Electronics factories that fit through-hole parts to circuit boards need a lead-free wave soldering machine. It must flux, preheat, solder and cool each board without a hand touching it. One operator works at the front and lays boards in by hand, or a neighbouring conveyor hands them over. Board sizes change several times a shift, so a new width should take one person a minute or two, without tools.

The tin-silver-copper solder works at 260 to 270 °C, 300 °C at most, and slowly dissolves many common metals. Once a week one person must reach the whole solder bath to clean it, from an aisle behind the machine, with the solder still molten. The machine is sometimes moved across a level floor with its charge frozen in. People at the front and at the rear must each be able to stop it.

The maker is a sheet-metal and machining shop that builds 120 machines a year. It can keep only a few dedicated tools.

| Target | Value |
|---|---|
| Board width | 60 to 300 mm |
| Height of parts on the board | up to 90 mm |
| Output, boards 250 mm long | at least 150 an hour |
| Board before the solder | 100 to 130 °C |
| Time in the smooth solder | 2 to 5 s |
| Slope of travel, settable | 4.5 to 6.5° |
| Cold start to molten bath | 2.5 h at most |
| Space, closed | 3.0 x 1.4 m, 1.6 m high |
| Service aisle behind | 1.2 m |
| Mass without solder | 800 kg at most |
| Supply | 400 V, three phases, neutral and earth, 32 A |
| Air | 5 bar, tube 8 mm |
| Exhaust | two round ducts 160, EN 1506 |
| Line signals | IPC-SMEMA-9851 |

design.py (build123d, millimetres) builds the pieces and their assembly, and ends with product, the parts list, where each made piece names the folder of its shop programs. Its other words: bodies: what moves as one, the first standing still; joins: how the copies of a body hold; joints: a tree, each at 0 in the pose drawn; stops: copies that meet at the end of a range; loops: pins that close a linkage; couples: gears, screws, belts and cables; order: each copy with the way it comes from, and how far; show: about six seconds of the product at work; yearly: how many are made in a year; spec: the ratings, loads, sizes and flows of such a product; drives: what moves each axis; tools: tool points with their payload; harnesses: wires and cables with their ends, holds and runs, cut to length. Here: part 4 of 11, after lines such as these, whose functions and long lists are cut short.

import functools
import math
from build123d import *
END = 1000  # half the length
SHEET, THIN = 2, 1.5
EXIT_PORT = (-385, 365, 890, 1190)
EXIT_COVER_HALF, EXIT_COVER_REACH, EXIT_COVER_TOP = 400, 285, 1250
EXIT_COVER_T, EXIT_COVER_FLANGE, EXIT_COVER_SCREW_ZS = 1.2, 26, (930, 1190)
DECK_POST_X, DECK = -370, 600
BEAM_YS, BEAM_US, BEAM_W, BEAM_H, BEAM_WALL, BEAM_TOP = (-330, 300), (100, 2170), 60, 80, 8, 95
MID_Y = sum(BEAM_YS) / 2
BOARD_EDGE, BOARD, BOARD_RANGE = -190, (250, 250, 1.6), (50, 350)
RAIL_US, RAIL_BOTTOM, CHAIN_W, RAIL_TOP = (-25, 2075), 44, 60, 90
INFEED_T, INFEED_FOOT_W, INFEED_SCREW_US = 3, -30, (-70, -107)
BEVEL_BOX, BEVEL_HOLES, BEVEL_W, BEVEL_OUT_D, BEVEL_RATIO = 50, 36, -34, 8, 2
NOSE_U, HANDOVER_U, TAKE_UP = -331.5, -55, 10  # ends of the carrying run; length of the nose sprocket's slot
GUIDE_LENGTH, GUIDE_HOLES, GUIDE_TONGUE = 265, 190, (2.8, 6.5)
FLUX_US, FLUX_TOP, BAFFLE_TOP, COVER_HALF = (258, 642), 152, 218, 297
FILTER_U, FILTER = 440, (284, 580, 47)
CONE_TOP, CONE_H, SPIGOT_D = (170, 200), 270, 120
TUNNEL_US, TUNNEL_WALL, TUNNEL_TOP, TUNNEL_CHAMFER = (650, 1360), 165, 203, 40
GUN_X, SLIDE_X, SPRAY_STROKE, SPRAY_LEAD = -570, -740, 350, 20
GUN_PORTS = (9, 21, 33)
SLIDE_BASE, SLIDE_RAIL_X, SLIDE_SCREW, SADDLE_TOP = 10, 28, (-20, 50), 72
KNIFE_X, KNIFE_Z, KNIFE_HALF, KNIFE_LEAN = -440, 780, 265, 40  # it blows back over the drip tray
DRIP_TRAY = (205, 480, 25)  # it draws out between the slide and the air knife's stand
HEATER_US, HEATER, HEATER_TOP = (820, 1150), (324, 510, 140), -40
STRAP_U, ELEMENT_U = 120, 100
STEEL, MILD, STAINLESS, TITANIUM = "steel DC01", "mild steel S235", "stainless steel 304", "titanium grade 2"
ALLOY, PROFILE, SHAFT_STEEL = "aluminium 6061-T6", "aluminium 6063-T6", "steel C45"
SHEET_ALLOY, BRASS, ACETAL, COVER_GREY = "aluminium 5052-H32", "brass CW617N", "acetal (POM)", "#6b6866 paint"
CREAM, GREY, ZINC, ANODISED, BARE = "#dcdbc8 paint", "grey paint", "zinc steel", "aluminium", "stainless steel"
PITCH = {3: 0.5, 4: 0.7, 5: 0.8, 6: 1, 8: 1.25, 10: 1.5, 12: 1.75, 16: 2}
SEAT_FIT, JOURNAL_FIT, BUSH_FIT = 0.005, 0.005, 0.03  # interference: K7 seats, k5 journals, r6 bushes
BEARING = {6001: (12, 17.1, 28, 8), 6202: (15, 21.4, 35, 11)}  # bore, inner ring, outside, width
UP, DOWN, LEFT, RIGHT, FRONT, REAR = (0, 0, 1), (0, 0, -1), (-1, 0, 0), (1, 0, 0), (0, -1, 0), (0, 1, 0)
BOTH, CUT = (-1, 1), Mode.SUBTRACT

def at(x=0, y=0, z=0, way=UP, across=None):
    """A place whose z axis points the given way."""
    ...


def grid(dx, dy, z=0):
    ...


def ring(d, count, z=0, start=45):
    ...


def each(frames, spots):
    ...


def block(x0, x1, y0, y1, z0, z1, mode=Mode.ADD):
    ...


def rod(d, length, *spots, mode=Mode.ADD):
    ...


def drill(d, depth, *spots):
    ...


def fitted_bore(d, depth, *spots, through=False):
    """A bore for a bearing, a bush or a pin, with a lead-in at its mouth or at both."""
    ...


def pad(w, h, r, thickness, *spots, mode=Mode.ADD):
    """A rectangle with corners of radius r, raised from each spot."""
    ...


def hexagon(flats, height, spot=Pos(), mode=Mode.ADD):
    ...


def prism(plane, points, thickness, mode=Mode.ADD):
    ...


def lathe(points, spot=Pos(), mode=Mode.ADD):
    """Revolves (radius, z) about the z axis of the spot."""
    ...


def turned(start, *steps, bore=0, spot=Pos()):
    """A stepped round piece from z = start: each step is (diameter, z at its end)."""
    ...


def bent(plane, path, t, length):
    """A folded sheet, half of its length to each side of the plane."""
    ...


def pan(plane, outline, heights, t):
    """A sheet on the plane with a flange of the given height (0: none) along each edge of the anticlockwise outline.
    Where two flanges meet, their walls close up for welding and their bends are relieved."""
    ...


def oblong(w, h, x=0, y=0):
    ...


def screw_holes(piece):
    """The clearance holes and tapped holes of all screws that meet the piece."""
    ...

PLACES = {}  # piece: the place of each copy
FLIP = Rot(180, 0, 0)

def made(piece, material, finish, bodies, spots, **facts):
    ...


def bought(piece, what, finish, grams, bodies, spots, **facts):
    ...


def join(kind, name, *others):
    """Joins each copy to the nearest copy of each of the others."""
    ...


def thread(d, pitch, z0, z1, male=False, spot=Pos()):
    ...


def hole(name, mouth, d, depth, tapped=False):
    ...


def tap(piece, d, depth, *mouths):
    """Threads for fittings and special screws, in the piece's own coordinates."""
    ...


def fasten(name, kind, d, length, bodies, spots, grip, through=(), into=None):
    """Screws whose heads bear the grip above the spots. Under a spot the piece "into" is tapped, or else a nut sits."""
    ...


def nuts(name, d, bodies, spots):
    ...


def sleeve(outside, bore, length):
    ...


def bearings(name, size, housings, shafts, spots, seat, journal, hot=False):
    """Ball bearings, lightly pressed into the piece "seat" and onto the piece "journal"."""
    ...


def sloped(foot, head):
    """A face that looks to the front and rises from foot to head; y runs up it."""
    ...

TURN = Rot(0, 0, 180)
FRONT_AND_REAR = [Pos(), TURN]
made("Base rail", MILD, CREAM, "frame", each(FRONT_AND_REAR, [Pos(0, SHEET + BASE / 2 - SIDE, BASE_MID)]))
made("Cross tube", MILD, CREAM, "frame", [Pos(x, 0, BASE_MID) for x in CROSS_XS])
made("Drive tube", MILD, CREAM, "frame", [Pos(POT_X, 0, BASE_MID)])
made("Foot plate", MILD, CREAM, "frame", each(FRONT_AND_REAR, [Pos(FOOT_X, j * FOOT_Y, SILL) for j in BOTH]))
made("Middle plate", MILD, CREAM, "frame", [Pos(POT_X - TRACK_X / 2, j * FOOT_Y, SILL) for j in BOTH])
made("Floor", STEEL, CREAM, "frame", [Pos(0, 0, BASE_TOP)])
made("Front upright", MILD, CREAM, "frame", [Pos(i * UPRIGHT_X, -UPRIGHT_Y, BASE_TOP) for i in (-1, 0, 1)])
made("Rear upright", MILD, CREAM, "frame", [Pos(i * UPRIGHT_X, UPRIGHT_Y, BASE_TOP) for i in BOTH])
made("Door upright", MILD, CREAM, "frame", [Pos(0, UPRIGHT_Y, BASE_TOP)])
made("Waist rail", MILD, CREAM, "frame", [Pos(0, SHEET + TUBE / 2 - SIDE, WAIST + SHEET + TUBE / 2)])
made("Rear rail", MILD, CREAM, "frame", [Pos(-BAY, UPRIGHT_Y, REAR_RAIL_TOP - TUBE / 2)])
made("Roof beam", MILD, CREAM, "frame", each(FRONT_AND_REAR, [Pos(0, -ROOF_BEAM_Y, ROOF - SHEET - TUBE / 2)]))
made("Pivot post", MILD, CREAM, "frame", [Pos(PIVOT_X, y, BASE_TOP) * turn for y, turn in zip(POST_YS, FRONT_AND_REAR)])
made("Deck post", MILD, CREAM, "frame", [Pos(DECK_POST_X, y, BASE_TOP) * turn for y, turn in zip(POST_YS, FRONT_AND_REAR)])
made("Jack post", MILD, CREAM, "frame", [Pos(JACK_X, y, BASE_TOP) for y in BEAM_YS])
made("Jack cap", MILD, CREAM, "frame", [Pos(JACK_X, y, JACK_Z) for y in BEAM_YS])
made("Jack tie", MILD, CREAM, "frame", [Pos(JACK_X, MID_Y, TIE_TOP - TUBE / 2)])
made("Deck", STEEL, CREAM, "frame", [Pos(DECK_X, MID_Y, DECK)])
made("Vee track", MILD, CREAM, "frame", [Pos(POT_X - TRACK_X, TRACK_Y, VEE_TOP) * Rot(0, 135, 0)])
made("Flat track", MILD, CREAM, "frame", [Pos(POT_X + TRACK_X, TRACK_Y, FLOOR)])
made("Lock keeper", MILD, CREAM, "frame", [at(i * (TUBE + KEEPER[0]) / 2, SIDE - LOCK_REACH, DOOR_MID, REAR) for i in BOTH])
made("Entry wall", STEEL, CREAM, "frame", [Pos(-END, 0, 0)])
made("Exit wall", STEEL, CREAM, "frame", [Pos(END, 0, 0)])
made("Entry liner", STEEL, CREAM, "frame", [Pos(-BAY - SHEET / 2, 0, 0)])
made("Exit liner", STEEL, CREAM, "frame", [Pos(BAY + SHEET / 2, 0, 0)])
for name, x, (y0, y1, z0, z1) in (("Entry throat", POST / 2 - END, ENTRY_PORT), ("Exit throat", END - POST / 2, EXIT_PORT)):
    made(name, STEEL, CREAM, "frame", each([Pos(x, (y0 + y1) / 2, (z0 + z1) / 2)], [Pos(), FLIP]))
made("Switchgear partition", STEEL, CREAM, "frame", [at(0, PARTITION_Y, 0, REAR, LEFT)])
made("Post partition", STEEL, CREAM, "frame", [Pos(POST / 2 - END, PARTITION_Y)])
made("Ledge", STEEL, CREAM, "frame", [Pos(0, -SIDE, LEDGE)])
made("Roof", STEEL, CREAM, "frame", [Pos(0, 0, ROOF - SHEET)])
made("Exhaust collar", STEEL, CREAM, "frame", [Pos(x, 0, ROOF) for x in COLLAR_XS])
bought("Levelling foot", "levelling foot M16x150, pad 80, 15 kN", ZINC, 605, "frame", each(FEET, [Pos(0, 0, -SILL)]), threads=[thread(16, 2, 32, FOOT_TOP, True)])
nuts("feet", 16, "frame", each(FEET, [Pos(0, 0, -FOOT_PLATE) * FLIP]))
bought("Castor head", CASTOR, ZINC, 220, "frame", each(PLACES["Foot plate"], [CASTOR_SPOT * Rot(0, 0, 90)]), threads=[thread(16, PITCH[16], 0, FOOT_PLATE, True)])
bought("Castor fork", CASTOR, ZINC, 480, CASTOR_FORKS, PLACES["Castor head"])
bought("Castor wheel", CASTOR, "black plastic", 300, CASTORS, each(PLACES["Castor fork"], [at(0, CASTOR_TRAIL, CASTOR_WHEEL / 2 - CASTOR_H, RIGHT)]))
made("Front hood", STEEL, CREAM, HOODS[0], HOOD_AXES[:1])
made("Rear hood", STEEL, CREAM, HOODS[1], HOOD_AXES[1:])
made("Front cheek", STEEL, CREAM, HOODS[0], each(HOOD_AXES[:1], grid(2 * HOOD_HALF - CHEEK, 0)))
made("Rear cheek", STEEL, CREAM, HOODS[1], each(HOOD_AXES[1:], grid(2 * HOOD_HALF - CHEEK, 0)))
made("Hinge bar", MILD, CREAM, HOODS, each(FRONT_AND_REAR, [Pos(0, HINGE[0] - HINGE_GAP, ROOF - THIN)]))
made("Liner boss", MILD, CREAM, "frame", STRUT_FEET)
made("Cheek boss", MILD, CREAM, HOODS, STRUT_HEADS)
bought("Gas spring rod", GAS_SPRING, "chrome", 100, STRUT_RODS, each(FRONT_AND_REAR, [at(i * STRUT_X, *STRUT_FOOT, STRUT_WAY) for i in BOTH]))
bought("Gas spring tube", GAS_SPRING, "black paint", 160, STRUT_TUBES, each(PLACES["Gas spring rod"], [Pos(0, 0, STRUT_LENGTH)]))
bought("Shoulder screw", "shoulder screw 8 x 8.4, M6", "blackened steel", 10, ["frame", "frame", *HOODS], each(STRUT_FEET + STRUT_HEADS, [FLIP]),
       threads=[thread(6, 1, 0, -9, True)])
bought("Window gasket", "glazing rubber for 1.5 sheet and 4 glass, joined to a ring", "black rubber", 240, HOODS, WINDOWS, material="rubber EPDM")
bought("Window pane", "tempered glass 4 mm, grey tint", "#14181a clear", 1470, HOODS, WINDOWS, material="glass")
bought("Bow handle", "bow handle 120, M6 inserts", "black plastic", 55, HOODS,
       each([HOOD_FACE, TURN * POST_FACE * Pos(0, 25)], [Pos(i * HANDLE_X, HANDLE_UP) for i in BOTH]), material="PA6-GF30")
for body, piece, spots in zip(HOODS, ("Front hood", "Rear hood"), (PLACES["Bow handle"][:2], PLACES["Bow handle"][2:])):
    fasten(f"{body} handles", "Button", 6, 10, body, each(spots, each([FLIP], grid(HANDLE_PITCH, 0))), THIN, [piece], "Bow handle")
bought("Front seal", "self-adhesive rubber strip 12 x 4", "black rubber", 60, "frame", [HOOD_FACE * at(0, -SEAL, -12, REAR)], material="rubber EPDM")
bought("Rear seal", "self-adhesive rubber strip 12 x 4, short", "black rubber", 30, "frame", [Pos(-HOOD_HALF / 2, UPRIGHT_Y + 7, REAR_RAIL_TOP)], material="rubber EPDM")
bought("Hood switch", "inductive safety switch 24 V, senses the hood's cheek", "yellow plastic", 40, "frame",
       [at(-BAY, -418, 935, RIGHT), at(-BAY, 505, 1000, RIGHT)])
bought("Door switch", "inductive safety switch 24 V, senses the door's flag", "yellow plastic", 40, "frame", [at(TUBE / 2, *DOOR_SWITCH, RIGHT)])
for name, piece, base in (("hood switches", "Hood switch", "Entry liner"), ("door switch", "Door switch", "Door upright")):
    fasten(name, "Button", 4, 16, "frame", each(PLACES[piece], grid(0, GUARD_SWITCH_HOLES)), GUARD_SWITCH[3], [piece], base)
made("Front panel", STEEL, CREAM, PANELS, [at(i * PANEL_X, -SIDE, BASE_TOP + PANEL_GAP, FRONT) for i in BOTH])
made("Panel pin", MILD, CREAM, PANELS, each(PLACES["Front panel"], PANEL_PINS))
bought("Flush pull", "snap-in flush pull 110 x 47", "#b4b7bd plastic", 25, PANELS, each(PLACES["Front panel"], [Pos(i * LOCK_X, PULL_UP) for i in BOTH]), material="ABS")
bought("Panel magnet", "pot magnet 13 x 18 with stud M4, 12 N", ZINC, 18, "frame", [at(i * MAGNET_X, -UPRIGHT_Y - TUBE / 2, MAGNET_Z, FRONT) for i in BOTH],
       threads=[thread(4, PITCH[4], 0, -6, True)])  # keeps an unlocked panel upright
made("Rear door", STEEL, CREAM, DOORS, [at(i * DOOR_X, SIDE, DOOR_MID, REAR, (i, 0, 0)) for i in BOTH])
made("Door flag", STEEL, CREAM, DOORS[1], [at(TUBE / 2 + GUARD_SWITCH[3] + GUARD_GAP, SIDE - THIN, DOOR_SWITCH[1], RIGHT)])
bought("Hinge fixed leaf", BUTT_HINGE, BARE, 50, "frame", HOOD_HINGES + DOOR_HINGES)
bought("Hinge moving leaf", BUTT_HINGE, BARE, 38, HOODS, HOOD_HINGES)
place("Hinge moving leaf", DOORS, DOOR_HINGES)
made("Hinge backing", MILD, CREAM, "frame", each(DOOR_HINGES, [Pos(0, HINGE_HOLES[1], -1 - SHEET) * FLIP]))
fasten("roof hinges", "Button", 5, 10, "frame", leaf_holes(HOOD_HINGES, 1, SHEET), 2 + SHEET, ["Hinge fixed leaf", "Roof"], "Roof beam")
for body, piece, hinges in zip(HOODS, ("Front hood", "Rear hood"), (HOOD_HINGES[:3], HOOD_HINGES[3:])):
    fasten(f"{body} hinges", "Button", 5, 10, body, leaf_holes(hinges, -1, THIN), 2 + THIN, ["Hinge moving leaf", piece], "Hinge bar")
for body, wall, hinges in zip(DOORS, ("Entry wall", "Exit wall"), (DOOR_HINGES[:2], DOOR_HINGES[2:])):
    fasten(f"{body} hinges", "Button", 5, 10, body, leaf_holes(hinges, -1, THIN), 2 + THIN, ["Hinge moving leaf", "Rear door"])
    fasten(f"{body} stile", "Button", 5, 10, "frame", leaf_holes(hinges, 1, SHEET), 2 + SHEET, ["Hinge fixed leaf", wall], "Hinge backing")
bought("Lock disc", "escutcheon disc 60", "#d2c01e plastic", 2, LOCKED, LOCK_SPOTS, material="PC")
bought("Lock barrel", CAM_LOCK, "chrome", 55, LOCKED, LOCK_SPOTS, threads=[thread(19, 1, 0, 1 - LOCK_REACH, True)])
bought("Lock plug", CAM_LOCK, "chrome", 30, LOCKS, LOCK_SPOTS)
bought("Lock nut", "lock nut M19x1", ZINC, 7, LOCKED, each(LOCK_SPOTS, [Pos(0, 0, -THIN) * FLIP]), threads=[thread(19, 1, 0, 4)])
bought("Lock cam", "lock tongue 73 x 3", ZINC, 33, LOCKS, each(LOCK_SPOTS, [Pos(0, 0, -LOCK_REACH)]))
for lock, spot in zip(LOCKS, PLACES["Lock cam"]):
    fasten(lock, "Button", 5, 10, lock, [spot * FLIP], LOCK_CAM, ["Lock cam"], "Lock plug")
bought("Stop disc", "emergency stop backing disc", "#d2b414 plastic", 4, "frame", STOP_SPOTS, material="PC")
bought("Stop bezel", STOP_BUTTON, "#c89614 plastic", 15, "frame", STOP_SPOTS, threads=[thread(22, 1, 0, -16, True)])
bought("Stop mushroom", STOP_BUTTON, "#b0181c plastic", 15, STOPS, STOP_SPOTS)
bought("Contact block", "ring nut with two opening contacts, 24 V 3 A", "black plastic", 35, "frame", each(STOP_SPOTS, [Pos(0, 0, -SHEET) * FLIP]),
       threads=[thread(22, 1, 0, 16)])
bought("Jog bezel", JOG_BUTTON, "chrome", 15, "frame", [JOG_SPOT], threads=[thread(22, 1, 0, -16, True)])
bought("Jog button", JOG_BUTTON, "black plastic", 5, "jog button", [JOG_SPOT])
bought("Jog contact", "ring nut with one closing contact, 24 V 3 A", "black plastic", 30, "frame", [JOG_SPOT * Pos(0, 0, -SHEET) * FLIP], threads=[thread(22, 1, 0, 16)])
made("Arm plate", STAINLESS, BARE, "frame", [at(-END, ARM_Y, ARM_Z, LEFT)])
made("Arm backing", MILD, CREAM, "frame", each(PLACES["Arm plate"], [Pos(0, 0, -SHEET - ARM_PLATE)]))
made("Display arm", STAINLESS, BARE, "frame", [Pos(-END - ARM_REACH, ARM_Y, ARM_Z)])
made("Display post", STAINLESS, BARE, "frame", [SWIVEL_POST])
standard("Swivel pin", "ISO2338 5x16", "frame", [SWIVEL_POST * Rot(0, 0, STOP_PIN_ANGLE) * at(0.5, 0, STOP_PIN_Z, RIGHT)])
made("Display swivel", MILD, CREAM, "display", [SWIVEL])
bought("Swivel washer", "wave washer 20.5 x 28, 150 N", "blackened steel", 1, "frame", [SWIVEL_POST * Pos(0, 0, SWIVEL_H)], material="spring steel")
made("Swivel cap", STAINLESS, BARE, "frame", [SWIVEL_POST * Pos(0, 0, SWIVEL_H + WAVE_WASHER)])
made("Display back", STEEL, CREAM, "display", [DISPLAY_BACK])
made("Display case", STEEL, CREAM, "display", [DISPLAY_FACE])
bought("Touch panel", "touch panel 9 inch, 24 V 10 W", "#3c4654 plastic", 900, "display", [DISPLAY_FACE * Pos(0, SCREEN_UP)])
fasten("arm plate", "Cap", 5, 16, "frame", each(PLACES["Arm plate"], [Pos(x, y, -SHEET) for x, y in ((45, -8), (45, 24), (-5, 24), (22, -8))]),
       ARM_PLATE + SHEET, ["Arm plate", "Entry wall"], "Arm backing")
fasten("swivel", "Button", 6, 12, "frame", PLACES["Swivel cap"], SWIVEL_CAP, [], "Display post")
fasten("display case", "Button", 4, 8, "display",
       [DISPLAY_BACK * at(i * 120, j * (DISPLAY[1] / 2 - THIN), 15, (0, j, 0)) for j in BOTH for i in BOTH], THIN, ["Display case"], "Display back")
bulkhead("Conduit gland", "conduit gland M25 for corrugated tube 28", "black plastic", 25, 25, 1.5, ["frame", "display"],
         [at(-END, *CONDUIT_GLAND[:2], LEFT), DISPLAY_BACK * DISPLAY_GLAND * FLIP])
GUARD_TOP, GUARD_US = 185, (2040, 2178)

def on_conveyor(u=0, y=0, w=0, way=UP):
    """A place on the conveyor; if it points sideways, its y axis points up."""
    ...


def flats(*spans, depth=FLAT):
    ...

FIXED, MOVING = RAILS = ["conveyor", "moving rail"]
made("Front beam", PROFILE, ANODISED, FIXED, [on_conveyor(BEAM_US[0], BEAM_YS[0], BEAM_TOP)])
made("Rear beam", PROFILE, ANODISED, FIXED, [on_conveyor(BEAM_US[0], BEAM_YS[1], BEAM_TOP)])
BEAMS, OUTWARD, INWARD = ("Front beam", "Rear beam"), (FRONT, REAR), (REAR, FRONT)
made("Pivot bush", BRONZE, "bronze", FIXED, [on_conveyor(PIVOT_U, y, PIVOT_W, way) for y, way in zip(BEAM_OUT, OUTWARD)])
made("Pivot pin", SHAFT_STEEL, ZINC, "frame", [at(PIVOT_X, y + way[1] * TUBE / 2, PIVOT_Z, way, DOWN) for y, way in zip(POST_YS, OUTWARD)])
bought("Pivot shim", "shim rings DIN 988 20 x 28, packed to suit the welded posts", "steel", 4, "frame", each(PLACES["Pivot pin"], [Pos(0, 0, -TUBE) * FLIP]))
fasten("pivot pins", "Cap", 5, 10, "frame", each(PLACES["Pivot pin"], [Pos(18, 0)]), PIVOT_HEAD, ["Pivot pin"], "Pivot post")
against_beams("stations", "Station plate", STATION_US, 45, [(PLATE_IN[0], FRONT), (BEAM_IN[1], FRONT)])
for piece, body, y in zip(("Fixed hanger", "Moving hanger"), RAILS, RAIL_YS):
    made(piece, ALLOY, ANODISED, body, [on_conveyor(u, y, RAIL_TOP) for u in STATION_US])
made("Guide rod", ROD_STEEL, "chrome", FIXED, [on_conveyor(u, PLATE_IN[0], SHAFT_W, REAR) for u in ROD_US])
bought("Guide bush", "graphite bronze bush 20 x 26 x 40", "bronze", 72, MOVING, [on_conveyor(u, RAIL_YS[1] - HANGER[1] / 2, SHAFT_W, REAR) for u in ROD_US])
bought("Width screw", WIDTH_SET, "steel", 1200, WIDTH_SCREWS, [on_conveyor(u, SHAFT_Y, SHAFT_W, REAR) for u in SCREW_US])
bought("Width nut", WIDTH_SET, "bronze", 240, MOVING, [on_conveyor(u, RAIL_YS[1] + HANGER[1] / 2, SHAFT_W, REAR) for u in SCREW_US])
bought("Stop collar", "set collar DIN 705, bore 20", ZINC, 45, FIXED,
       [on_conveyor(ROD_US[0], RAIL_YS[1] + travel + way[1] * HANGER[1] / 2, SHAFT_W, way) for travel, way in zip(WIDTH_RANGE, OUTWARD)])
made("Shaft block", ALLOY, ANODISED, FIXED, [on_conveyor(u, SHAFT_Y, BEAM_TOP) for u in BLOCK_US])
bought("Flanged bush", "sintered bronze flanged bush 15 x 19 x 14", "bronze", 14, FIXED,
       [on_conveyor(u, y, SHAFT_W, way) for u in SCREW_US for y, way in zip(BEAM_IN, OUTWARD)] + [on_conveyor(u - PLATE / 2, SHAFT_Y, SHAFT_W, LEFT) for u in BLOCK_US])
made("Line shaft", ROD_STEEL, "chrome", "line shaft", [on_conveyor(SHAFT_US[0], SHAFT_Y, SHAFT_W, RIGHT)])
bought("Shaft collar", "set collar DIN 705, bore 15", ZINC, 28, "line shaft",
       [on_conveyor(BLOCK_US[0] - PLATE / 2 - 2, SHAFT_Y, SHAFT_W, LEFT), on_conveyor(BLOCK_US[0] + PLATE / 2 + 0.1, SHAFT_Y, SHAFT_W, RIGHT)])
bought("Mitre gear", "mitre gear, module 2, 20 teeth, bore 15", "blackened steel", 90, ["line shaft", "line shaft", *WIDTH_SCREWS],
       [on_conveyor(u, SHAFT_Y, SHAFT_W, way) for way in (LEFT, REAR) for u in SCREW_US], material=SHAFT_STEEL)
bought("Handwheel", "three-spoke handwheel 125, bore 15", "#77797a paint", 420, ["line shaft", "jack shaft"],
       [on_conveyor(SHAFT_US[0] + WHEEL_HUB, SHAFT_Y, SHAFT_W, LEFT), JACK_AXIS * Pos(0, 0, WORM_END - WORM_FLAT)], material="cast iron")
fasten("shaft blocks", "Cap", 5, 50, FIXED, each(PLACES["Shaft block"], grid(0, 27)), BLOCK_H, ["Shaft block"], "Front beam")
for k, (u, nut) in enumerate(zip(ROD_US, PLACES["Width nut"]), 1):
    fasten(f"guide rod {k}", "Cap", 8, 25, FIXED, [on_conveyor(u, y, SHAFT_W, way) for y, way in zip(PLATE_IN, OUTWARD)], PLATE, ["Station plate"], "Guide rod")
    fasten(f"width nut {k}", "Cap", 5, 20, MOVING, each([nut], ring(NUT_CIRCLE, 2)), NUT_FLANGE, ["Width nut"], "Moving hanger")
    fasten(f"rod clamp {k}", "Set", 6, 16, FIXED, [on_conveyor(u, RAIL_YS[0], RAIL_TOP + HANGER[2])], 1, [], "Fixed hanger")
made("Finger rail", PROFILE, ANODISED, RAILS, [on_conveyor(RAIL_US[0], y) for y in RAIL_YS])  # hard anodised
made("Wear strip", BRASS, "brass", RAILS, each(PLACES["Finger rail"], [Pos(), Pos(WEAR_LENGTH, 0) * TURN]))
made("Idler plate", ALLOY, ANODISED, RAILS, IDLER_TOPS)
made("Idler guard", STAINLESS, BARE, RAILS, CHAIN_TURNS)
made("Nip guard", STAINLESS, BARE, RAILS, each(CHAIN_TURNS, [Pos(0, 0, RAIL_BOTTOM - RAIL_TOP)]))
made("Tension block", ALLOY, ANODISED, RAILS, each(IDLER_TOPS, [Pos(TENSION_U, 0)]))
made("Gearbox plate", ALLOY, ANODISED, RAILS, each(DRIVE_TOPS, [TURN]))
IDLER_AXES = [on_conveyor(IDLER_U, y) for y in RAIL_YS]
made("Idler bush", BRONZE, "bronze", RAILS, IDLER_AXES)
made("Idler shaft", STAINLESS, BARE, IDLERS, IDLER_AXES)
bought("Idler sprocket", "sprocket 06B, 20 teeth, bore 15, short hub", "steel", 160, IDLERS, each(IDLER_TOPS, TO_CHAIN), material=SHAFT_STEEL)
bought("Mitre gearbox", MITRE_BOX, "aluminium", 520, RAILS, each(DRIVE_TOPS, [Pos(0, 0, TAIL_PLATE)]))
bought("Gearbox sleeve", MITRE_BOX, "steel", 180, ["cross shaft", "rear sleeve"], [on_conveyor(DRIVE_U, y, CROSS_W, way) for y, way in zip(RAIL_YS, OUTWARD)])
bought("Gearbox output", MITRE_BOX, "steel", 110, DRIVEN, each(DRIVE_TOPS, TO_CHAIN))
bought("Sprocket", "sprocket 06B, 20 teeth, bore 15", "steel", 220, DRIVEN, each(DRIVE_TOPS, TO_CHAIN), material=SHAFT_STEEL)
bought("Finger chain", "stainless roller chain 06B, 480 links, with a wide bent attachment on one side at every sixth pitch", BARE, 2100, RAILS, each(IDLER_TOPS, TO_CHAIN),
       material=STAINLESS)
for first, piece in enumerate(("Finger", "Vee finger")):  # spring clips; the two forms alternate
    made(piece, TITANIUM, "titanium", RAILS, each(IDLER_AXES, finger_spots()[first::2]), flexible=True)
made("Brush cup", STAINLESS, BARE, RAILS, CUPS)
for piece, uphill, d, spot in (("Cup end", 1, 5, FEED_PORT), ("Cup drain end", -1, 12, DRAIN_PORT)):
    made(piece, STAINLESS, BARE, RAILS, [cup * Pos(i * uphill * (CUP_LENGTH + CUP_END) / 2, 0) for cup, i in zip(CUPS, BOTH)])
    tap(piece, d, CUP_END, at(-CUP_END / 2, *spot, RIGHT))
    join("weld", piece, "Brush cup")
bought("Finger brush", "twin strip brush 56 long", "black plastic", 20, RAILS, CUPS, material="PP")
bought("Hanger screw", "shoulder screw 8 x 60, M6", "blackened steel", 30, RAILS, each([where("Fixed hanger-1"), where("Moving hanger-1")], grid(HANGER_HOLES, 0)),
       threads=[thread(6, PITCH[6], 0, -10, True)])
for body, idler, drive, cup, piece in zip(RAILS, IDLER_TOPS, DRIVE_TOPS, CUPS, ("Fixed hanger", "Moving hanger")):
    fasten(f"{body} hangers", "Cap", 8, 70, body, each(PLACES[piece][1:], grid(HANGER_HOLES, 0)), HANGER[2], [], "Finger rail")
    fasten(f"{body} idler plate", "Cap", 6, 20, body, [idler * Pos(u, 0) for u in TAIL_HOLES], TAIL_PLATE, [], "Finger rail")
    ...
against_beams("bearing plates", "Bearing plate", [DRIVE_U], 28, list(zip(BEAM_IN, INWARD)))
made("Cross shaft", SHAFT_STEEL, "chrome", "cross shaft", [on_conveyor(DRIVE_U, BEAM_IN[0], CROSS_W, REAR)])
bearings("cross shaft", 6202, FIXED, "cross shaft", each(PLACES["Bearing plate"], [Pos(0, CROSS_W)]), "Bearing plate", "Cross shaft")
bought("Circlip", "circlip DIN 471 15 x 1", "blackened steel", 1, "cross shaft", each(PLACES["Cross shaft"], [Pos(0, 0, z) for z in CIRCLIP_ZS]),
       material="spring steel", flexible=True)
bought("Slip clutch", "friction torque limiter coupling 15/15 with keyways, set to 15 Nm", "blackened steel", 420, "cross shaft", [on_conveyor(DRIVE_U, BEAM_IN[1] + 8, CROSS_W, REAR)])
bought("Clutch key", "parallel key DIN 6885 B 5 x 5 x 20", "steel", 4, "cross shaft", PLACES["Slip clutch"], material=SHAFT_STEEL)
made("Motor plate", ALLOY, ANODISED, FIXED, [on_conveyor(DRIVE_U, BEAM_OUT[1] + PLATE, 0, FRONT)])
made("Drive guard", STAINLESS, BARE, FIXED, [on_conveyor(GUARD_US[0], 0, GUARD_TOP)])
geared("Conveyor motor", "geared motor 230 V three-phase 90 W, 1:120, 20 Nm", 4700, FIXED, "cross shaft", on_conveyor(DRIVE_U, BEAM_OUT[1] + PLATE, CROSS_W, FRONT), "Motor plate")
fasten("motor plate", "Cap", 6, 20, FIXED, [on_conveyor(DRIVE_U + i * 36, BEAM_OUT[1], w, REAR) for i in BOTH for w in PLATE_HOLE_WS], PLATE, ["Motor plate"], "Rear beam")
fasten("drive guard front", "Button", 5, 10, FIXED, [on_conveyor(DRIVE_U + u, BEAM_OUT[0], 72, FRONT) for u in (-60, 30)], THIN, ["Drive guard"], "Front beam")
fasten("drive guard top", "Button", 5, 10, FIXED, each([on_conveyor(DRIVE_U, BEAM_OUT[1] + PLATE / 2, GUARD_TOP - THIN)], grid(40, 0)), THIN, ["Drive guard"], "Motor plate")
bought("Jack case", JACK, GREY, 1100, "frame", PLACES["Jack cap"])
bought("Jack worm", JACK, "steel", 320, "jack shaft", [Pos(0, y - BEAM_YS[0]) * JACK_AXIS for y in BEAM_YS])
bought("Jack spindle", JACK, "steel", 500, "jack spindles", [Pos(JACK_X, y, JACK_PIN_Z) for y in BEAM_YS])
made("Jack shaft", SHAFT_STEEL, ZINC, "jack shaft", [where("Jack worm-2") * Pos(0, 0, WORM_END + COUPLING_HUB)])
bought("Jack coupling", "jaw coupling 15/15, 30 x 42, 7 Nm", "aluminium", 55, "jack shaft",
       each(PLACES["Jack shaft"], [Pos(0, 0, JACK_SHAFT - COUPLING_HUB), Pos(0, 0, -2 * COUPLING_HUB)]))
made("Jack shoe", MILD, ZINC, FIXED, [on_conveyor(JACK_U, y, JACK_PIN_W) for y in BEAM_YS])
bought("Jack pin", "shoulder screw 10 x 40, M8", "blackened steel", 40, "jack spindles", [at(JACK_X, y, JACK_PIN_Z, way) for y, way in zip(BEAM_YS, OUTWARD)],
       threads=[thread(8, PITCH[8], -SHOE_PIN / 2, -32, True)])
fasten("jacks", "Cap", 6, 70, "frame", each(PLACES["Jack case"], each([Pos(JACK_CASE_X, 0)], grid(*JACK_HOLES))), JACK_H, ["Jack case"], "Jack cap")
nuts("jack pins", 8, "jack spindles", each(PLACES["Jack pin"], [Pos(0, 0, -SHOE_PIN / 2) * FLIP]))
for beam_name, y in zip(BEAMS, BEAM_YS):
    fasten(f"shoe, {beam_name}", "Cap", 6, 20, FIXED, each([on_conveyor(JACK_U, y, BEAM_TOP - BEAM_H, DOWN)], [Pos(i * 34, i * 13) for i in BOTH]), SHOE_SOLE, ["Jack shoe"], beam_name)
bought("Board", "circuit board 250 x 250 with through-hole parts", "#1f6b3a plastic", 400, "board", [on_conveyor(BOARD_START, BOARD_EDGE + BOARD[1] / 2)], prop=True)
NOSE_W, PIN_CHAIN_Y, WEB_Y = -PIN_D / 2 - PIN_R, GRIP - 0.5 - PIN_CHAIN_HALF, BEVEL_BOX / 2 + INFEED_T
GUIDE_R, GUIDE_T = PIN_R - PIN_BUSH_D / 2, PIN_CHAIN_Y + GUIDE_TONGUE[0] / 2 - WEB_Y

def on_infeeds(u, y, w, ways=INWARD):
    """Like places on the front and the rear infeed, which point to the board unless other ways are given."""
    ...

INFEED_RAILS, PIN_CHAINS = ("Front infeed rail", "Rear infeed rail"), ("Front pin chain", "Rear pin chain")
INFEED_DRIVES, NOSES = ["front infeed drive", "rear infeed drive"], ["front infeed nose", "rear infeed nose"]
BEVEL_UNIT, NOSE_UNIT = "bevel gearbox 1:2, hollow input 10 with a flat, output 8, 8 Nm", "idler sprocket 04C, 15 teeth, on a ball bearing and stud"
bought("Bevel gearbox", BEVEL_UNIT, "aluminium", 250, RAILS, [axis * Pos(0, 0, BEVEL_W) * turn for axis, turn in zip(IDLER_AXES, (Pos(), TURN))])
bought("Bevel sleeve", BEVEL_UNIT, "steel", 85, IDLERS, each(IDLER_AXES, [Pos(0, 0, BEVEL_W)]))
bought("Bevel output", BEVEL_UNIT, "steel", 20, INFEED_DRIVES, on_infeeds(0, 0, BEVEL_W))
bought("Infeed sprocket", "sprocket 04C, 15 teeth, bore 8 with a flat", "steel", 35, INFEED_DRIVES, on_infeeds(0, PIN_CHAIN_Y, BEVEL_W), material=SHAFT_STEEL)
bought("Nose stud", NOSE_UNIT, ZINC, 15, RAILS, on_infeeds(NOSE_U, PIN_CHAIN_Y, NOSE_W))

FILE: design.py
bought("Nose sprocket", NOSE_UNIT, "steel", 20, NOSES, PLACES["Nose stud"])
made("Pin chain guide", ACETAL, "black plastic", RAILS, on_infeeds(HANDOVER_U + GUIDE_R - GUIDE_LENGTH / 2, WEB_Y, NOSE_W))
tap("Pin chain guide", 4, GUIDE_T, *grid(GUIDE_HOLES, 0))
for k, (body, rail, chain, axis) in enumerate(zip(RAILS, INFEED_RAILS, PIN_CHAINS, IDLER_AXES)):
    made(rail, SHEET_ALLOY, ANODISED, body, [axis])
    bought(chain, "stainless bush chain 04C, 120 links, every second pin extended on one side", BARE, 120, body, [axis], material=STAINLESS)
    fasten(f"{body} infeed", "Button", 6, 12, body, [axis * at(u, 0, RAIL_TOP, DOWN) for u in INFEED_SCREW_US], INFEED_T, [rail], "Idler plate")
    fasten(f"{body} bevel gearbox", "Button", 5, 10, body, [on_infeeds(i * BEVEL_HOLES / 2, BEVEL_BOX / 2, BEVEL_W + i * BEVEL_HOLES / 2)[k] for i in BOTH],
           INFEED_T, [rail], "Bevel gearbox")
    fasten(f"{body} chain guide", "Cap", 4, 12, body, each([PLACES["Pin chain guide"][k] * FLIP], grid(GUIDE_HOLES, 0)), INFEED_T, [rail], "Pin chain guide")
    fasten(f"{body} nose", "Cap", 5, 10, body, [on_infeeds(NOSE_U, WEB_Y, NOSE_W, OUTWARD)[k]], INFEED_T, [], "Nose stud")

made("Exit cover", STEEL, COVER_GREY, "frame", [Pos(END, 0, EXIT_PORT[2])])
made("Exit cover top", STEEL, COVER_GREY, "frame", [Pos(END, 0, EXIT_COVER_TOP - EXIT_COVER_T)])
join("weld", "Exit cover top", "Exit cover")
fasten("exit cover", "Button", 5, 10, "frame", [at(END, j * (EXIT_COVER_HALF + EXIT_COVER_FLANGE - 10), z, RIGHT) for j in BOTH for z in EXIT_COVER_SCREW_ZS],
       EXIT_COVER_T, ["Exit cover"], "Exit wall")


# ---------------------------------------------------------------- spray fluxer and flux hood

SLIDE = Pos(SLIDE_X, MID_Y, DECK)
SLIDE_STOPS = (-SPRAY_STROKE / 2 - 20, SPRAY_STROKE / 2 + 30)  # inner faces of the bearing stands
STEPPER_Y, STEPPER_HOLES, STEPPER_SEAT = SLIDE_STOPS[0] - 62, 47.14, 38.2  # NEMA 23
BLOCK_TOP, SADDLE_W, SADDLE_FOOT, BALL_NUT_SEAT, BALL_NUT_CIRCLE = 26, 40, 8, 28, 37
STAND, GUN_ARM, GUN_H, KNIFE_STAND, FILTER_FOOT, PHOTO_SENSOR = 10, 4, 66, 3, (25, 3), (20, 32, 2, 11)
RAIL_HOLES = [Pos(0, y) for y in range(-200, 201, 80)]
FLUX_MID, FILTER_WINDOW = sum(FLUX_US) / 2, (FILTER[0] - 50, FILTER[1] - 80, 10)


def make_slide_base():
    with BuildPart() as base:
        block(-55, 45, STEPPER_Y - 3, SLIDE_STOPS[1] + 20, 0, SLIDE_BASE)
        drill(9.5, 5.5, *STAND_HOLES)
        screw_holes("Slide base")
    return base.part


def slide_stand(name, *bores):
    """The origin is on the screw's axis."""
    with BuildPart() as stand:
        block(-31, 31, SLIDE_BASE - SLIDE_SCREW[1], 31, 0, STAND)
        for d, depth in bores:
            fitted_bore(d, depth)
        screw_holes(name)
    return stand.part


def make_bearing_stand():
    _, _, outside, width = BEARING[6001]
    return slide_stand("Bearing stand", (outside - SEAT_FIT, width), (24, STAND))


def make_stepper_stand():
    return slide_stand("Stepper stand", (STEPPER_SEAT, STAND))


def make_profile_rail():
    with BuildPart() as rail:
        half = [(7.5, 0), (7.5, 5.5), (6.3, 6.7), (7.5, 7.9), (7.5, 10)]
        prism(Plane.XZ.offset(-220), half + [(-x, z) for x, z in half[::-1]], 440)
        drill(6, 4, *each(RAIL_HOLES, [Pos(0, 0, 6)]))
        screw_holes("Profile rail")
    return rail.part


def make_rail_block():
    with BuildPart() as runner:
        block(-16, 16, -29, 29, 4, 16)
        half = [(7.55, 0), (7.55, 5.55), (6.4, 6.7), (7.55, 7.85), (7.55, 10.05)]
        prism(Plane.XZ.offset(-29), half + [(-x, z) for x, z in half[::-1]], 58, CUT)
        screw_holes("Rail block")
    return runner.part


def make_ball_screw():
    """z points to the motor."""
    with BuildPart() as spindle:
        turned(-SLIDE_STOPS[1] - STAND, (12, -SLIDE_STOPS[1]), (16, -SLIDE_STOPS[0]), (12, 30 - SLIDE_STOPS[0]))
        flats((16 - SLIDE_STOPS[0], 30 - SLIDE_STOPS[0]), depth=5.5)
    return spindle.part


def make_ball_nut():
    with BuildPart() as nut:
        turned(-35, (BALL_NUT_SEAT - 0.05, 0), (47, 10), bore=16.1)
        drill(9, 5.5, *ring(BALL_NUT_CIRCLE, 4, 4.5))
        screw_holes("Ball nut")
    return nut.part


def make_saddle():
    with BuildPart() as saddle:
        foot = BLOCK_TOP + SADDLE_FOOT
        prism(Plane.XZ.offset(-SADDLE_W / 2), [(-45, BLOCK_TOP), (45, BLOCK_TOP), (45, foot), (5, foot), (5, SADDLE_TOP), (-45, SADDLE_TOP)], SADDLE_W)
        fitted_bore(BALL_NUT_SEAT, SADDLE_W, at(SLIDE_SCREW[0], -SADDLE_W / 2, SLIDE_SCREW[1], REAR), through=True)
        screw_holes("Saddle")
    return saddle.part


def make_stepper():
    with BuildPart() as case:
        pad(57, 57, 4, 56, Pos(0, 0, -56))
        pad(12, 12, 0, 51, *grid(50, 50, -56), mode=CUT)
        rod(38.1, 1.6)
        drill(8.1, 22, Pos(0, 0, -20))
        screw_holes("Stepper")
    return case.part


def make_stepper_shaft():
    with BuildPart() as shaft:
        turned(-19.5, (8, 26))
        flats((8, 26), depth=3.5)
    return shaft.part


def make_beam_coupling():
    with BuildPart() as coupling:
        turned(0, (28, 32), bore=8)
        drill(12, 16, Pos(0, 0, 16))
        screw_holes("Beam coupling")
    return coupling.part


def make_gun_arm():
    with BuildPart() as arm:
        pad(GUN_X - SLIDE_X + 70, SADDLE_W, 5, GUN_ARM, Pos((GUN_X - SLIDE_X - 20) / 2, 0))
        screw_holes("Gun arm")
    return arm.part


def make_spray_gun():
    with BuildPart() as gun:
        pad(32, 32, 3, 42)
        lathe([(0, 42), (12, 42), (12, 54), (5, 62), (1.5, GUN_H), (0.4, GUN_H), (0.4, 56), (0, 56)])
        pad(10, 12, 0, 10, *[Pos(21, 0, z - 5) for z in GUN_PORTS])  # elbows for flux, pilot air and atomising air
        screw_holes("Spray gun")
    return gun.part


def make_slide_cover():
    with BuildPart() as cover:
        bent(Plane.XZ, [(-82, 0), (-60, 0), (-60, 92), (55, 92), (55, 82)], THIN, 550)
        screw_holes("Slide cover")
    return cover.part


def make_drip_tray():
    with BuildPart() as tray:
        pan(Plane.XY, oblong(*DRIP_TRAY[:2]), [DRIP_TRAY[2]] * 4, 1)  # the corners are welded shut
    return tray.part


def make_air_knife():
    with BuildPart() as tube:
        turned(-KNIFE_HALF, (16, KNIFE_HALF), bore=13)
        drill(1.5, 8, *[at(0, 0, z, REAR) for z in range(-170, 171, 20)])
    return tube.part


def make_knife_stand():
    with BuildPart() as stand:
        bent(Plane.YZ, [(0, KNIFE_Z - DECK + 15), (0, 0), (28, 0)], KNIFE_STAND, 44)
        screw_holes("Knife stand")
    return stand.part


def hat(half, height, foot, t):
    """Path of a top-hat section that stands on z = 0."""
    return [(half + foot, t), (half, t), (half, height), (-half, height), (-half, t), (-half - foot, t)]


def make_flux_box():
    height = FLUX_TOP - BEAM_TOP
    with BuildPart() as box:
        bent(Plane.YZ, hat(COVER_HALF, height, 16, SHEET), SHEET, FLUX_US[1] - FLUX_US[0])
        pad(*FILTER_WINDOW, SHEET, Pos(FILTER_U - FLUX_MID, 0, height - SHEET), mode=CUT)
        screw_holes("Flux box")
    return box.part


def make_flux_baffle():
    with BuildPart() as plate:
        prism(Plane.YZ.offset(-THIN / 2), [(-COVER_HALF, 25), (COVER_HALF, 25), (COVER_HALF, BAFFLE_TOP - BEAM_TOP, 4), (-COVER_HALF, BAFFLE_TOP - BEAM_TOP, 4)], THIN)
        screw_holes("Flux baffle")
    return plate.part


def make_filter_case():
    with BuildPart() as case:
        pan(Plane(FLIP), oblong(*FILTER[:2]), [FILTER[2], FILTER[2], 14, FILTER[2]], THIN)
        pad(FILTER[0] - 40, FILTER[1] - 60, 10, THIN, FLIP, mode=CUT)
    return case.part


def make_filter_foot():
    with BuildPart() as strip:
        pad(FILTER_FOOT[0], FILTER[1] - 40, 0, FILTER_FOOT[1])
        screw_holes("Filter foot")
    return strip.part


def make_filter_drawer():
    with BuildPart() as drawer:
        pan(Plane.XY, oblong(FILTER[0] - 4, FILTER[1] - 2 * THIN), [32] * 4, THIN)
        pad(*FILTER_WINDOW, THIN, mode=CUT)
        screw_holes("Filter drawer")
    return drawer.part


def make_mesh_filter():
    with BuildPart() as mat:
        pad(FILTER[0] - 11, FILTER[1] - 14, 0, 25)
    return mat.part


def make_knob():
    with BuildPart() as knob:
        lathe([(0, 0), (5, 0), (5, 8), (10, 11), (10, 17, 3), (0, 17)])
        screw_holes("Knob")
    return knob.part


CONE_PATH = [(FILTER[1] / 2 - 3, THIN), (CONE_TOP[1] / 2, CONE_H), (-CONE_TOP[1] / 2, CONE_H), (3 - FILTER[1] / 2, THIN)]
CONE_FLANK = [(FILTER[0] / 2 - 5, 0), (CONE_TOP[0] / 2, CONE_H)]


def make_flux_hood():
    """Front, top and back of the funnel in one sheet."""
    with BuildPart() as funnel:
        bent(Plane.YZ, CONE_PATH, THIN, FILTER[0])
        prism(Plane.XZ.offset(-FILTER[1] / 2), CONE_FLANK + [(-u, w) for u, w in CONE_FLANK[::-1]], FILTER[1], Mode.INTERSECT)
        drill(SPIGOT_D - 4, THIN, Pos(0, -MID_Y, CONE_H - THIN))
        screw_holes("Flux hood")
    return funnel.part


def make_flux_hood_side():
    with BuildPart() as plate:
        height = math.dist(*CONE_FLANK)
        prism(Plane.XY, [(y, height * (w > THIN)) for y, w in CONE_PATH], THIN)
    return plate.part


def make_duct_spigot():
    with BuildPart() as spigot:
        turned(0, (SPIGOT_D + 22, 1.5), (SPIGOT_D, 62), bore=SPIGOT_D - 2)
        screw_holes("Duct spigot")
    return spigot.part


def make_exhaust_switch():
    with BuildPart() as switch:
        turned(-16, (12, 0), (30, 30))
        block(-5, 5, -0.5, 0.5, -70, -16)  # vane
    return switch.part


def make_board_sensor():
    with BuildPart() as sensor:
        pad(*PHOTO_SENSOR)
        screw_holes("Board sensor")
    return sensor.part


def on_slide(y, way):
    return SLIDE * at(SLIDE_SCREW[0], y, SLIDE_SCREW[1], way, RIGHT if way == FRONT else LEFT)


STAND_YS = (SLIDE_STOPS[0] - STAND / 2, SLIDE_STOPS[1] + STAND / 2, STEPPER_Y + STAND / 2)
STAND_HOLES = [Pos(SLIDE_SCREW[0] + i * 14, y) for y in STAND_YS for i in BOTH]
made("Slide base", ALLOY, ANODISED, "frame", [SLIDE])
made("Bearing stand", ALLOY, ANODISED, "frame", [on_slide(y, way) for y, way in zip(SLIDE_STOPS, OUTWARD)])
made("Stepper stand", ALLOY, ANODISED, "frame", [on_slide(STEPPER_Y, REAR)])
GUIDE, BALL_SCREW, STEPPER = "stainless profile rail 15 x 440 with block and wipers", "ball screw 16x20 with flange nut, ends machined", "stepper motor NEMA 23, 24 V 2.8 A, 1.2 Nm"
bought("Profile rail", GUIDE, BARE, 470, "frame", [SLIDE * Pos(SLIDE_RAIL_X, 0, SLIDE_BASE)])
bought("Rail block", GUIDE, BARE, 90, "spray saddle", PLACES["Profile rail"])
bought("Ball screw", BALL_SCREW, "steel", 620, "spray screw", [on_slide(0, FRONT)])
bought("Ball nut", BALL_SCREW, "steel", 200, "spray saddle", [on_slide(SADDLE_W / 2, REAR)])
bought("Stepper", STEPPER, "black paint", 700, "frame", PLACES["Stepper stand"])
bought("Stepper shaft", STEPPER, "steel", 18, "spray screw", PLACES["Stepper stand"])
bought("Beam coupling", "beam coupling 8/12", "aluminium", 45, "spray screw", [on_slide(STEPPER_Y + 14, REAR)])
made("Saddle", ALLOY, ANODISED, "spray saddle", [SLIDE])
made("Gun arm", STAINLESS, BARE, "spray saddle", [SLIDE * Pos(0, 0, SADDLE_TOP)])
bought("Spray gun", "low-pressure flux spray gun, 0.8 nozzle, air-piloted needle", BARE, 300, "spray saddle", [Pos(GUN_X, MID_Y, DECK + SADDLE_TOP + GUN_ARM)])
made("Slide cover", STAINLESS, BARE, "frame", [SLIDE * Pos(0, -45)])
made("Drip tray", STAINLESS, BARE, "frame", [Pos(GUN_X, MID_Y, DECK)])
made("Air knife", STAINLESS, BARE, "frame", [at(KNIFE_X, MID_Y, KNIFE_Z, FRONT) * Rot(0, 0, KNIFE_LEAN)])
made("Knife stand", STAINLESS, BARE, "frame", [Pos(KNIFE_X, MID_Y, DECK) * turn * Pos(0, KNIFE_HALF) for turn in FRONT_AND_REAR])
bearings("spray screw", 6001, "frame", "spray screw", PLACES["Bearing stand"], "Bearing stand", "Ball screw")
tap("Knife stand", 5, KNIFE_STAND, at(0, 0, KNIFE_Z - DECK, REAR))
join("weld", "Knife stand", "Air knife")
join("rests", "Drip tray", "Deck")
UNDER_BASE = each([SLIDE], each(STAND_HOLES, [Pos(0, 0, SLIDE_BASE) * FLIP]))
fasten("bearing stands", "Cap", 5, 12, "frame", UNDER_BASE[:4], 4.5, ["Slide base"], "Bearing stand")
fasten("stepper stand", "Cap", 5, 12, "frame", UNDER_BASE[4:], 4.5, ["Slide base"], "Stepper stand")
fasten("profile rail", "Cap", 3, 12, "frame", each(PLACES["Profile rail"], RAIL_HOLES), 6, ["Profile rail"], "Slide base")
fasten("saddle", "Cap", 3, 12, "spray saddle", each([SLIDE * Pos(SLIDE_RAIL_X, 0, BLOCK_TOP)], grid(25, 25)), SADDLE_FOOT, ["Saddle"], "Rail block")
fasten("ball nut", "Cap", 5, 12, "spray saddle", each(PLACES["Ball nut"], ring(BALL_NUT_CIRCLE, 4)), 4.5, ["Ball nut"], "Saddle")
tap("Stepper stand", 4, STAND, *grid(STEPPER_HOLES, STEPPER_HOLES))
fasten("stepper", "Cap", 4, 12, "frame", each(PLACES["Stepper"], each([FLIP], grid(STEPPER_HOLES, STEPPER_HOLES))), 5, ["Stepper"], "Stepper stand")
for name, length, z, tip in (("motor end", 10, 6, 3.5), ("screw end", 8, 25, 5.5)):
    fasten(name, "Set", 4, length, "spray screw", each(PLACES["Beam coupling"], [at(0, 14, z, REAR)]), tip + length - 14, [], "Beam coupling")

fasten("gun arm", "Cap", 5, 12, "spray saddle", each([SLIDE * Pos(SLIDE_SCREW[0], -5, SADDLE_TOP)], grid(36, 0)), GUN_ARM, ["Gun arm"], "Saddle")
fasten("spray gun", "Cap", 4, 12, "spray saddle", each(PLACES["Spray gun"], each([FLIP], grid(0, 20))), GUN_ARM, ["Gun arm"], "Spray gun")
fasten("slide base", "Cap", 5, 20, "frame", [SLIDE * Pos(x, j * 150, -SHEET) for x in (-46, 5) for j in BOTH], SLIDE_BASE + SHEET, ["Slide base", "Deck"])
fasten("slide cover", "Button", 5, 10, "frame", each(PLACES["Slide cover"], [Pos(-72, j * 200) for j in BOTH]), THIN, ["Slide cover"], "Deck")
fasten("air knife", "Button", 5, 10, "frame", each(PLACES["Knife stand"], [Pos(i * 12, 18) for i in BOTH]), KNIFE_STAND, ["Knife stand"], "Deck")

FILTER_FLOOR, FILTER_TOP = (on_conveyor(FILTER_U, MID_Y, FLUX_TOP + h) for h in (0, FILTER[2]))
(FOOT_U, _), (TOP_U, _) = CONE_FLANK
made("Flux box", STAINLESS, BARE, FIXED, [on_conveyor(FLUX_MID, MID_Y, BEAM_TOP)])
made("Flux baffle", STAINLESS, BARE, FIXED, each(PLACES["Flux box"], grid(FLUX_US[1] - FLUX_US[0] + THIN, 0)))
made("Filter case", STAINLESS, BARE, FIXED, [FILTER_TOP])
made("Filter foot", STAINLESS, BARE, FIXED, each([FILTER_FLOOR], grid(FILTER[0] + FILTER_FOOT[0], 0)))
made("Flux hood", STAINLESS, BARE, FIXED, [FILTER_TOP])
made("Flux hood side", STAINLESS, BARE, FIXED, [FILTER_TOP * turn * at(FOOT_U, 0, 0, (CONE_H, 0, FOOT_U - TOP_U), REAR) for turn in FRONT_AND_REAR])
made("Filter drawer", STAINLESS, BARE, "filter drawer", [FILTER_FLOOR])
bought("Mesh filter", "washable stainless mesh filter 273 x 566 x 25", BARE, 900, "filter drawer", [FILTER_FLOOR * Pos(0, 0, THIN)])
bought("Knob", "mushroom knob 20, M4", BARE, 20, ["filter drawer", FIXED],
       [FILTER_FLOOR * at(0, THIN - FILTER[1] / 2, 16, FRONT), FILTER_TOP * sloped(CONE_PATH[3], CONE_PATH[2]) * Pos(0, 88)])
bought("Duct spigot", "flanged duct spigot 120", BARE, 240, FIXED, [FILTER_TOP * Pos(0, -MID_Y, CONE_H)])
bought("Board sensor", "diffuse photoelectric sensor 24 V, 200 mm", "black plastic", 20, FIXED,
       [on_conveyor(FLUX_US[0] - THIN, BOARD_EDGE + 25, 178, LEFT), on_conveyor(GUARD_US[1], BOARD_EDGE + 25, GUARD_TOP - 38, RIGHT)])
EXHAUST_SWITCH = FILTER_TOP * TURN * sloped(CONE_PATH[3], CONE_PATH[2]) * Pos(0, 240)  # in the funnel's back
bought("Exhaust switch", "vane air-flow switch M12, sealed contact 24 V 2 A", "black plastic", 70, FIXED, [EXHAUST_SWITCH], threads=[thread(12, PITCH[12], 0, -16, True)])
hole("Flux hood", EXHAUST_SWITCH * FLIP, 12.5, THIN)
nuts("exhaust switch", 12, FIXED, [EXHAUST_SWITCH * Pos(0, 0, -THIN) * FLIP])
join("weld", "Flux baffle", "Flux box")
join("weld", "Filter foot", "Filter case")
join("weld", "Flux hood side", "Flux hood", "Filter case")
join("rests", "Mesh filter", "Filter drawer")
for beam_name, j in zip(BEAMS, BOTH):
    fasten(f"flux box, {beam_name}", "Button", 5, 10, FIXED, each(PLACES["Flux box"], [Pos(i * 170, j * (COVER_HALF + 8.5)) for i in BOTH]), SHEET, ["Flux box"], beam_name)
fasten("filter case", "Button", 5, 10, FIXED, each(PLACES["Filter foot"], grid(0, 500)), FILTER_FOOT[1], ["Filter foot"], "Flux box")
fasten("drawer knob", "Button", 4, 8, "filter drawer", [PLACES["Knob"][0] * FLIP], THIN, ["Filter drawer"], "Knob")
fasten("hood knob", "Button", 4, 8, FIXED, [PLACES["Knob"][1] * FLIP], THIN, ["Flux hood"], "Knob")
fasten("spigot", "Button", 3, 6, FIXED, each(PLACES["Duct spigot"], ring(SPIGOT_D + 12, 3, start=30)), 1.5, ["Duct spigot"], "Flux hood")
for name, spot, base in zip(("entry sensor", "exit sensor"), PLACES["Board sensor"], ("Flux baffle", "Drive guard")):
    fasten(name, "Cap", 3, 16, FIXED, each([spot], grid(0, 25)), PHOTO_SENSOR[3], ["Board sensor"], base)


# ---------------------------------------------------------------- preheater and cooler

TUNNEL_PATH = [(COVER_HALF, 0), (COVER_HALF, TUNNEL_WALL - BEAM_TOP), (COVER_HALF - TUNNEL_CHAMFER, TUNNEL_TOP - BEAM_TOP)]
TUNNEL_PATH += [(-y, w) for y, w in TUNNEL_PATH[::-1]]
HEATER_FLOOR, LAGGING, DIVIDER, ELEMENT_Z, ELEMENT_LEGS = -HEATER[2], 20, -70, -42, 50
COVER_HOLES, BLOWER_CIRCLE, SUCTION_D, HEATER_LINER = 302, 110, 90, 1
COOLER_X, COOLER_WEB, COOLER_TOP, FAN_Y, FAN_HOLES, FAN_BORE, FAN_H, GUARD_WIRE = 833, 68, 840, 75, 105, 114, 38, 1.6


def make_tunnel_cover():
    with BuildPart() as cover:
        bent(Plane.YZ, [(COVER_HALF - 16, 0), *TUNNEL_PATH, (16 - COVER_HALF, 0)], THIN, TUNNEL_US[1] - TUNNEL_US[0])
        screw_holes("Tunnel cover")
    return cover.part


def make_tunnel_end():
    with BuildPart() as plate:
        prism(Plane.YZ.offset(-THIN / 2), [(COVER_HALF, 25), *[(*p, 3) for p in TUNNEL_PATH[1:-1]], (-COVER_HALF, 25)], THIN)
    return plate.part


def make_tunnel_liner():
    half = COVER_HALF - THIN
    with BuildPart() as ceiling:
        bent(Plane.YZ, [(half, -15), (half, 0), (-half, 0), (-half, -15)], 1, TUNNEL_US[1] - TUNNEL_US[0])
    return ceiling.part


def make_tunnel_lagging():
    with BuildPart() as board:
        pad(TUNNEL_US[1] - TUNNEL_US[0], 2 * (COVER_HALF - THIN), 0, LAGGING)
    return board.part


def make_heater_box():
    """The origin is the middle of its open top."""
    with BuildPart() as box:
        pan(Plane.XY.offset(HEATER_FLOOR), oblong(*HEATER[:2]), [HEATER[2]] * 4, SHEET)
        drill(20, SHEET, Pos(0, 0, HEATER_FLOOR))
        drill(12.5, SHEET, *[at(i * ELEMENT_U + j * ELEMENT_LEGS / 2, HEATER[1] / 2, ELEMENT_Z, FRONT) for i in BOTH for j in BOTH])
        drill(8.5, SHEET, at(0, HEATER[1] / 2, ELEMENT_Z, FRONT))
        screw_holes("Heater box")
    return box.part


def make_heater_lagging():
    with BuildPart() as board:
        pad(HEATER[0] - 8, HEATER[1] - 8, 0, LAGGING)
        drill(20, LAGGING)
        drill(10, LAGGING, *ring(BLOWER_CIRCLE, 4))
    return board.part


def make_heater_liner():
    """Keeps the wheel's blast and dripping flux off the lagging. The divider's feet hold it down."""
    with BuildPart() as sheet:
        pad(HEATER[0] - 2 * SHEET - 0.6, HEATER[1] - 2 * SHEET - 0.6, 0, HEATER_LINER)
        drill(14, HEATER_LINER)
    return sheet.part


def make_heater_divider():
    """Air rises past its long edges and returns to the wheel through the middle."""
    half, leg = HEATER[1] / 2 - SHEET, DIVIDER - HEATER_FLOOR - SHEET - LAGGING - HEATER_LINER
    with BuildPart() as plate:
        bent(Plane.YZ, [(half - 16, -leg), (half, -leg), (half, 0), (-half, 0), (-half, -leg), (16 - half, -leg)], SHEET, 250)
        drill(86, SHEET, FLIP)
        screw_holes("Heater divider")
    return plate.part


def make_suction_tube():
    return sleeve(SUCTION_D, SUCTION_D - 2 * THIN, THIN - DIVIDER)


def make_heater_lid():
    """It lies on the suction tube. Hot air leaves by the holes, and comes back from the board through the grille over the tube."""
    jets = [spot for spot in GridLocations(30, 30, 10, 16).local_locations if spot.position.length > SUCTION_D / 2 + 8]
    with BuildPart() as lid:
        pan(Plane(FLIP), oblong(HEATER[0], HEATER[1] + 2 * THIN), [20, 0, 20, 0], THIN)
        drill(8, THIN, *each([FLIP], jets))
        with BuildSketch():
            for x in range(-36, 37, 12):
                with Locations((x, 0)):
                    SlotCenterToCenter(2 * round(math.sqrt((SUCTION_D / 2 - 7) ** 2 - x**2)), 9.5, rotation=90)
        extrude(amount=-THIN, mode=CUT)
        screw_holes("Heater lid")
    return lid.part


def make_heating_element():
    """A finned hairpin along z; its two M12 bushes pass the wall at z = 0."""
    half, length = ELEMENT_LEGS / 2, 410
    with BuildPart() as element:
        with BuildSketch(Plane.XY.offset(length)):
            with Locations((half, 0)):
                Circle(5)
        revolve(axis=Axis((0, 0, length), FRONT), revolution_arc=180)
        for spot in grid(ELEMENT_LEGS, 0):
            turned(-30, (4, -20), (9, -15), (12, 0), (18, 4), (10, 30), (22, length - 10), (10, length), spot=spot)
    return element.part


def make_thermocouple():
    with BuildPart() as probe:
        turned(-150, (5, -12), (8, 0), (7, 26))
        hexagon(13, 6)
    return probe.part


def make_terminal_cover():
    with BuildPart() as cover:
        bent(Plane.XZ, hat(142, 38, 18, THIN), THIN, 40)
        screw_holes("Terminal cover")
    return cover.part


def make_terminal_cover_side():
    studs = [i * ELEMENT_U + j * ELEMENT_LEGS / 2 for i in BOTH for j in (-1, 0, 1)]
    with BuildPart() as side:
        prism(Plane.XZ.offset(-THIN / 2), [(-142, 0), (142, 0), (142, 38, 3), (-142, 38, 3)], THIN)
        pad(11, 54, 5, THIN, *[at(x, -THIN / 2, 0, REAR) for x in (0, *studs)], mode=CUT)  # it slides over the wires
    return side.part


def make_blower_motor():
    with BuildPart() as case:
        lathe([(0, -125), (45, -125, 6), (45, -25), (22, -25), (22, -5), (62, -5), (62, 0), (6.05, 0), (6.05, -20), (0, -20)])
        screw_holes("Blower motor")
    return case.part


def make_blower_shaft():
    with BuildPart() as shaft:
        turned(-19.5, (12, 26), (8, 40))
        flats((26, 40), depth=3.5)
        screw_holes("Blower shaft")
    return shaft.part


def make_blower_wheel():
    with BuildPart() as wheel:
        turned(0, (140, 1.5), (24, 14), bore=8)
        block(-3, 3, 3.5, 5, 0, 14)
        turned(36.5, (140, 38), bore=104)
        pad(17, 1.2, 0, 35, *each(ring(122, 16, 1.5), [Rot(0, 0, 30)]))
    return wheel.part
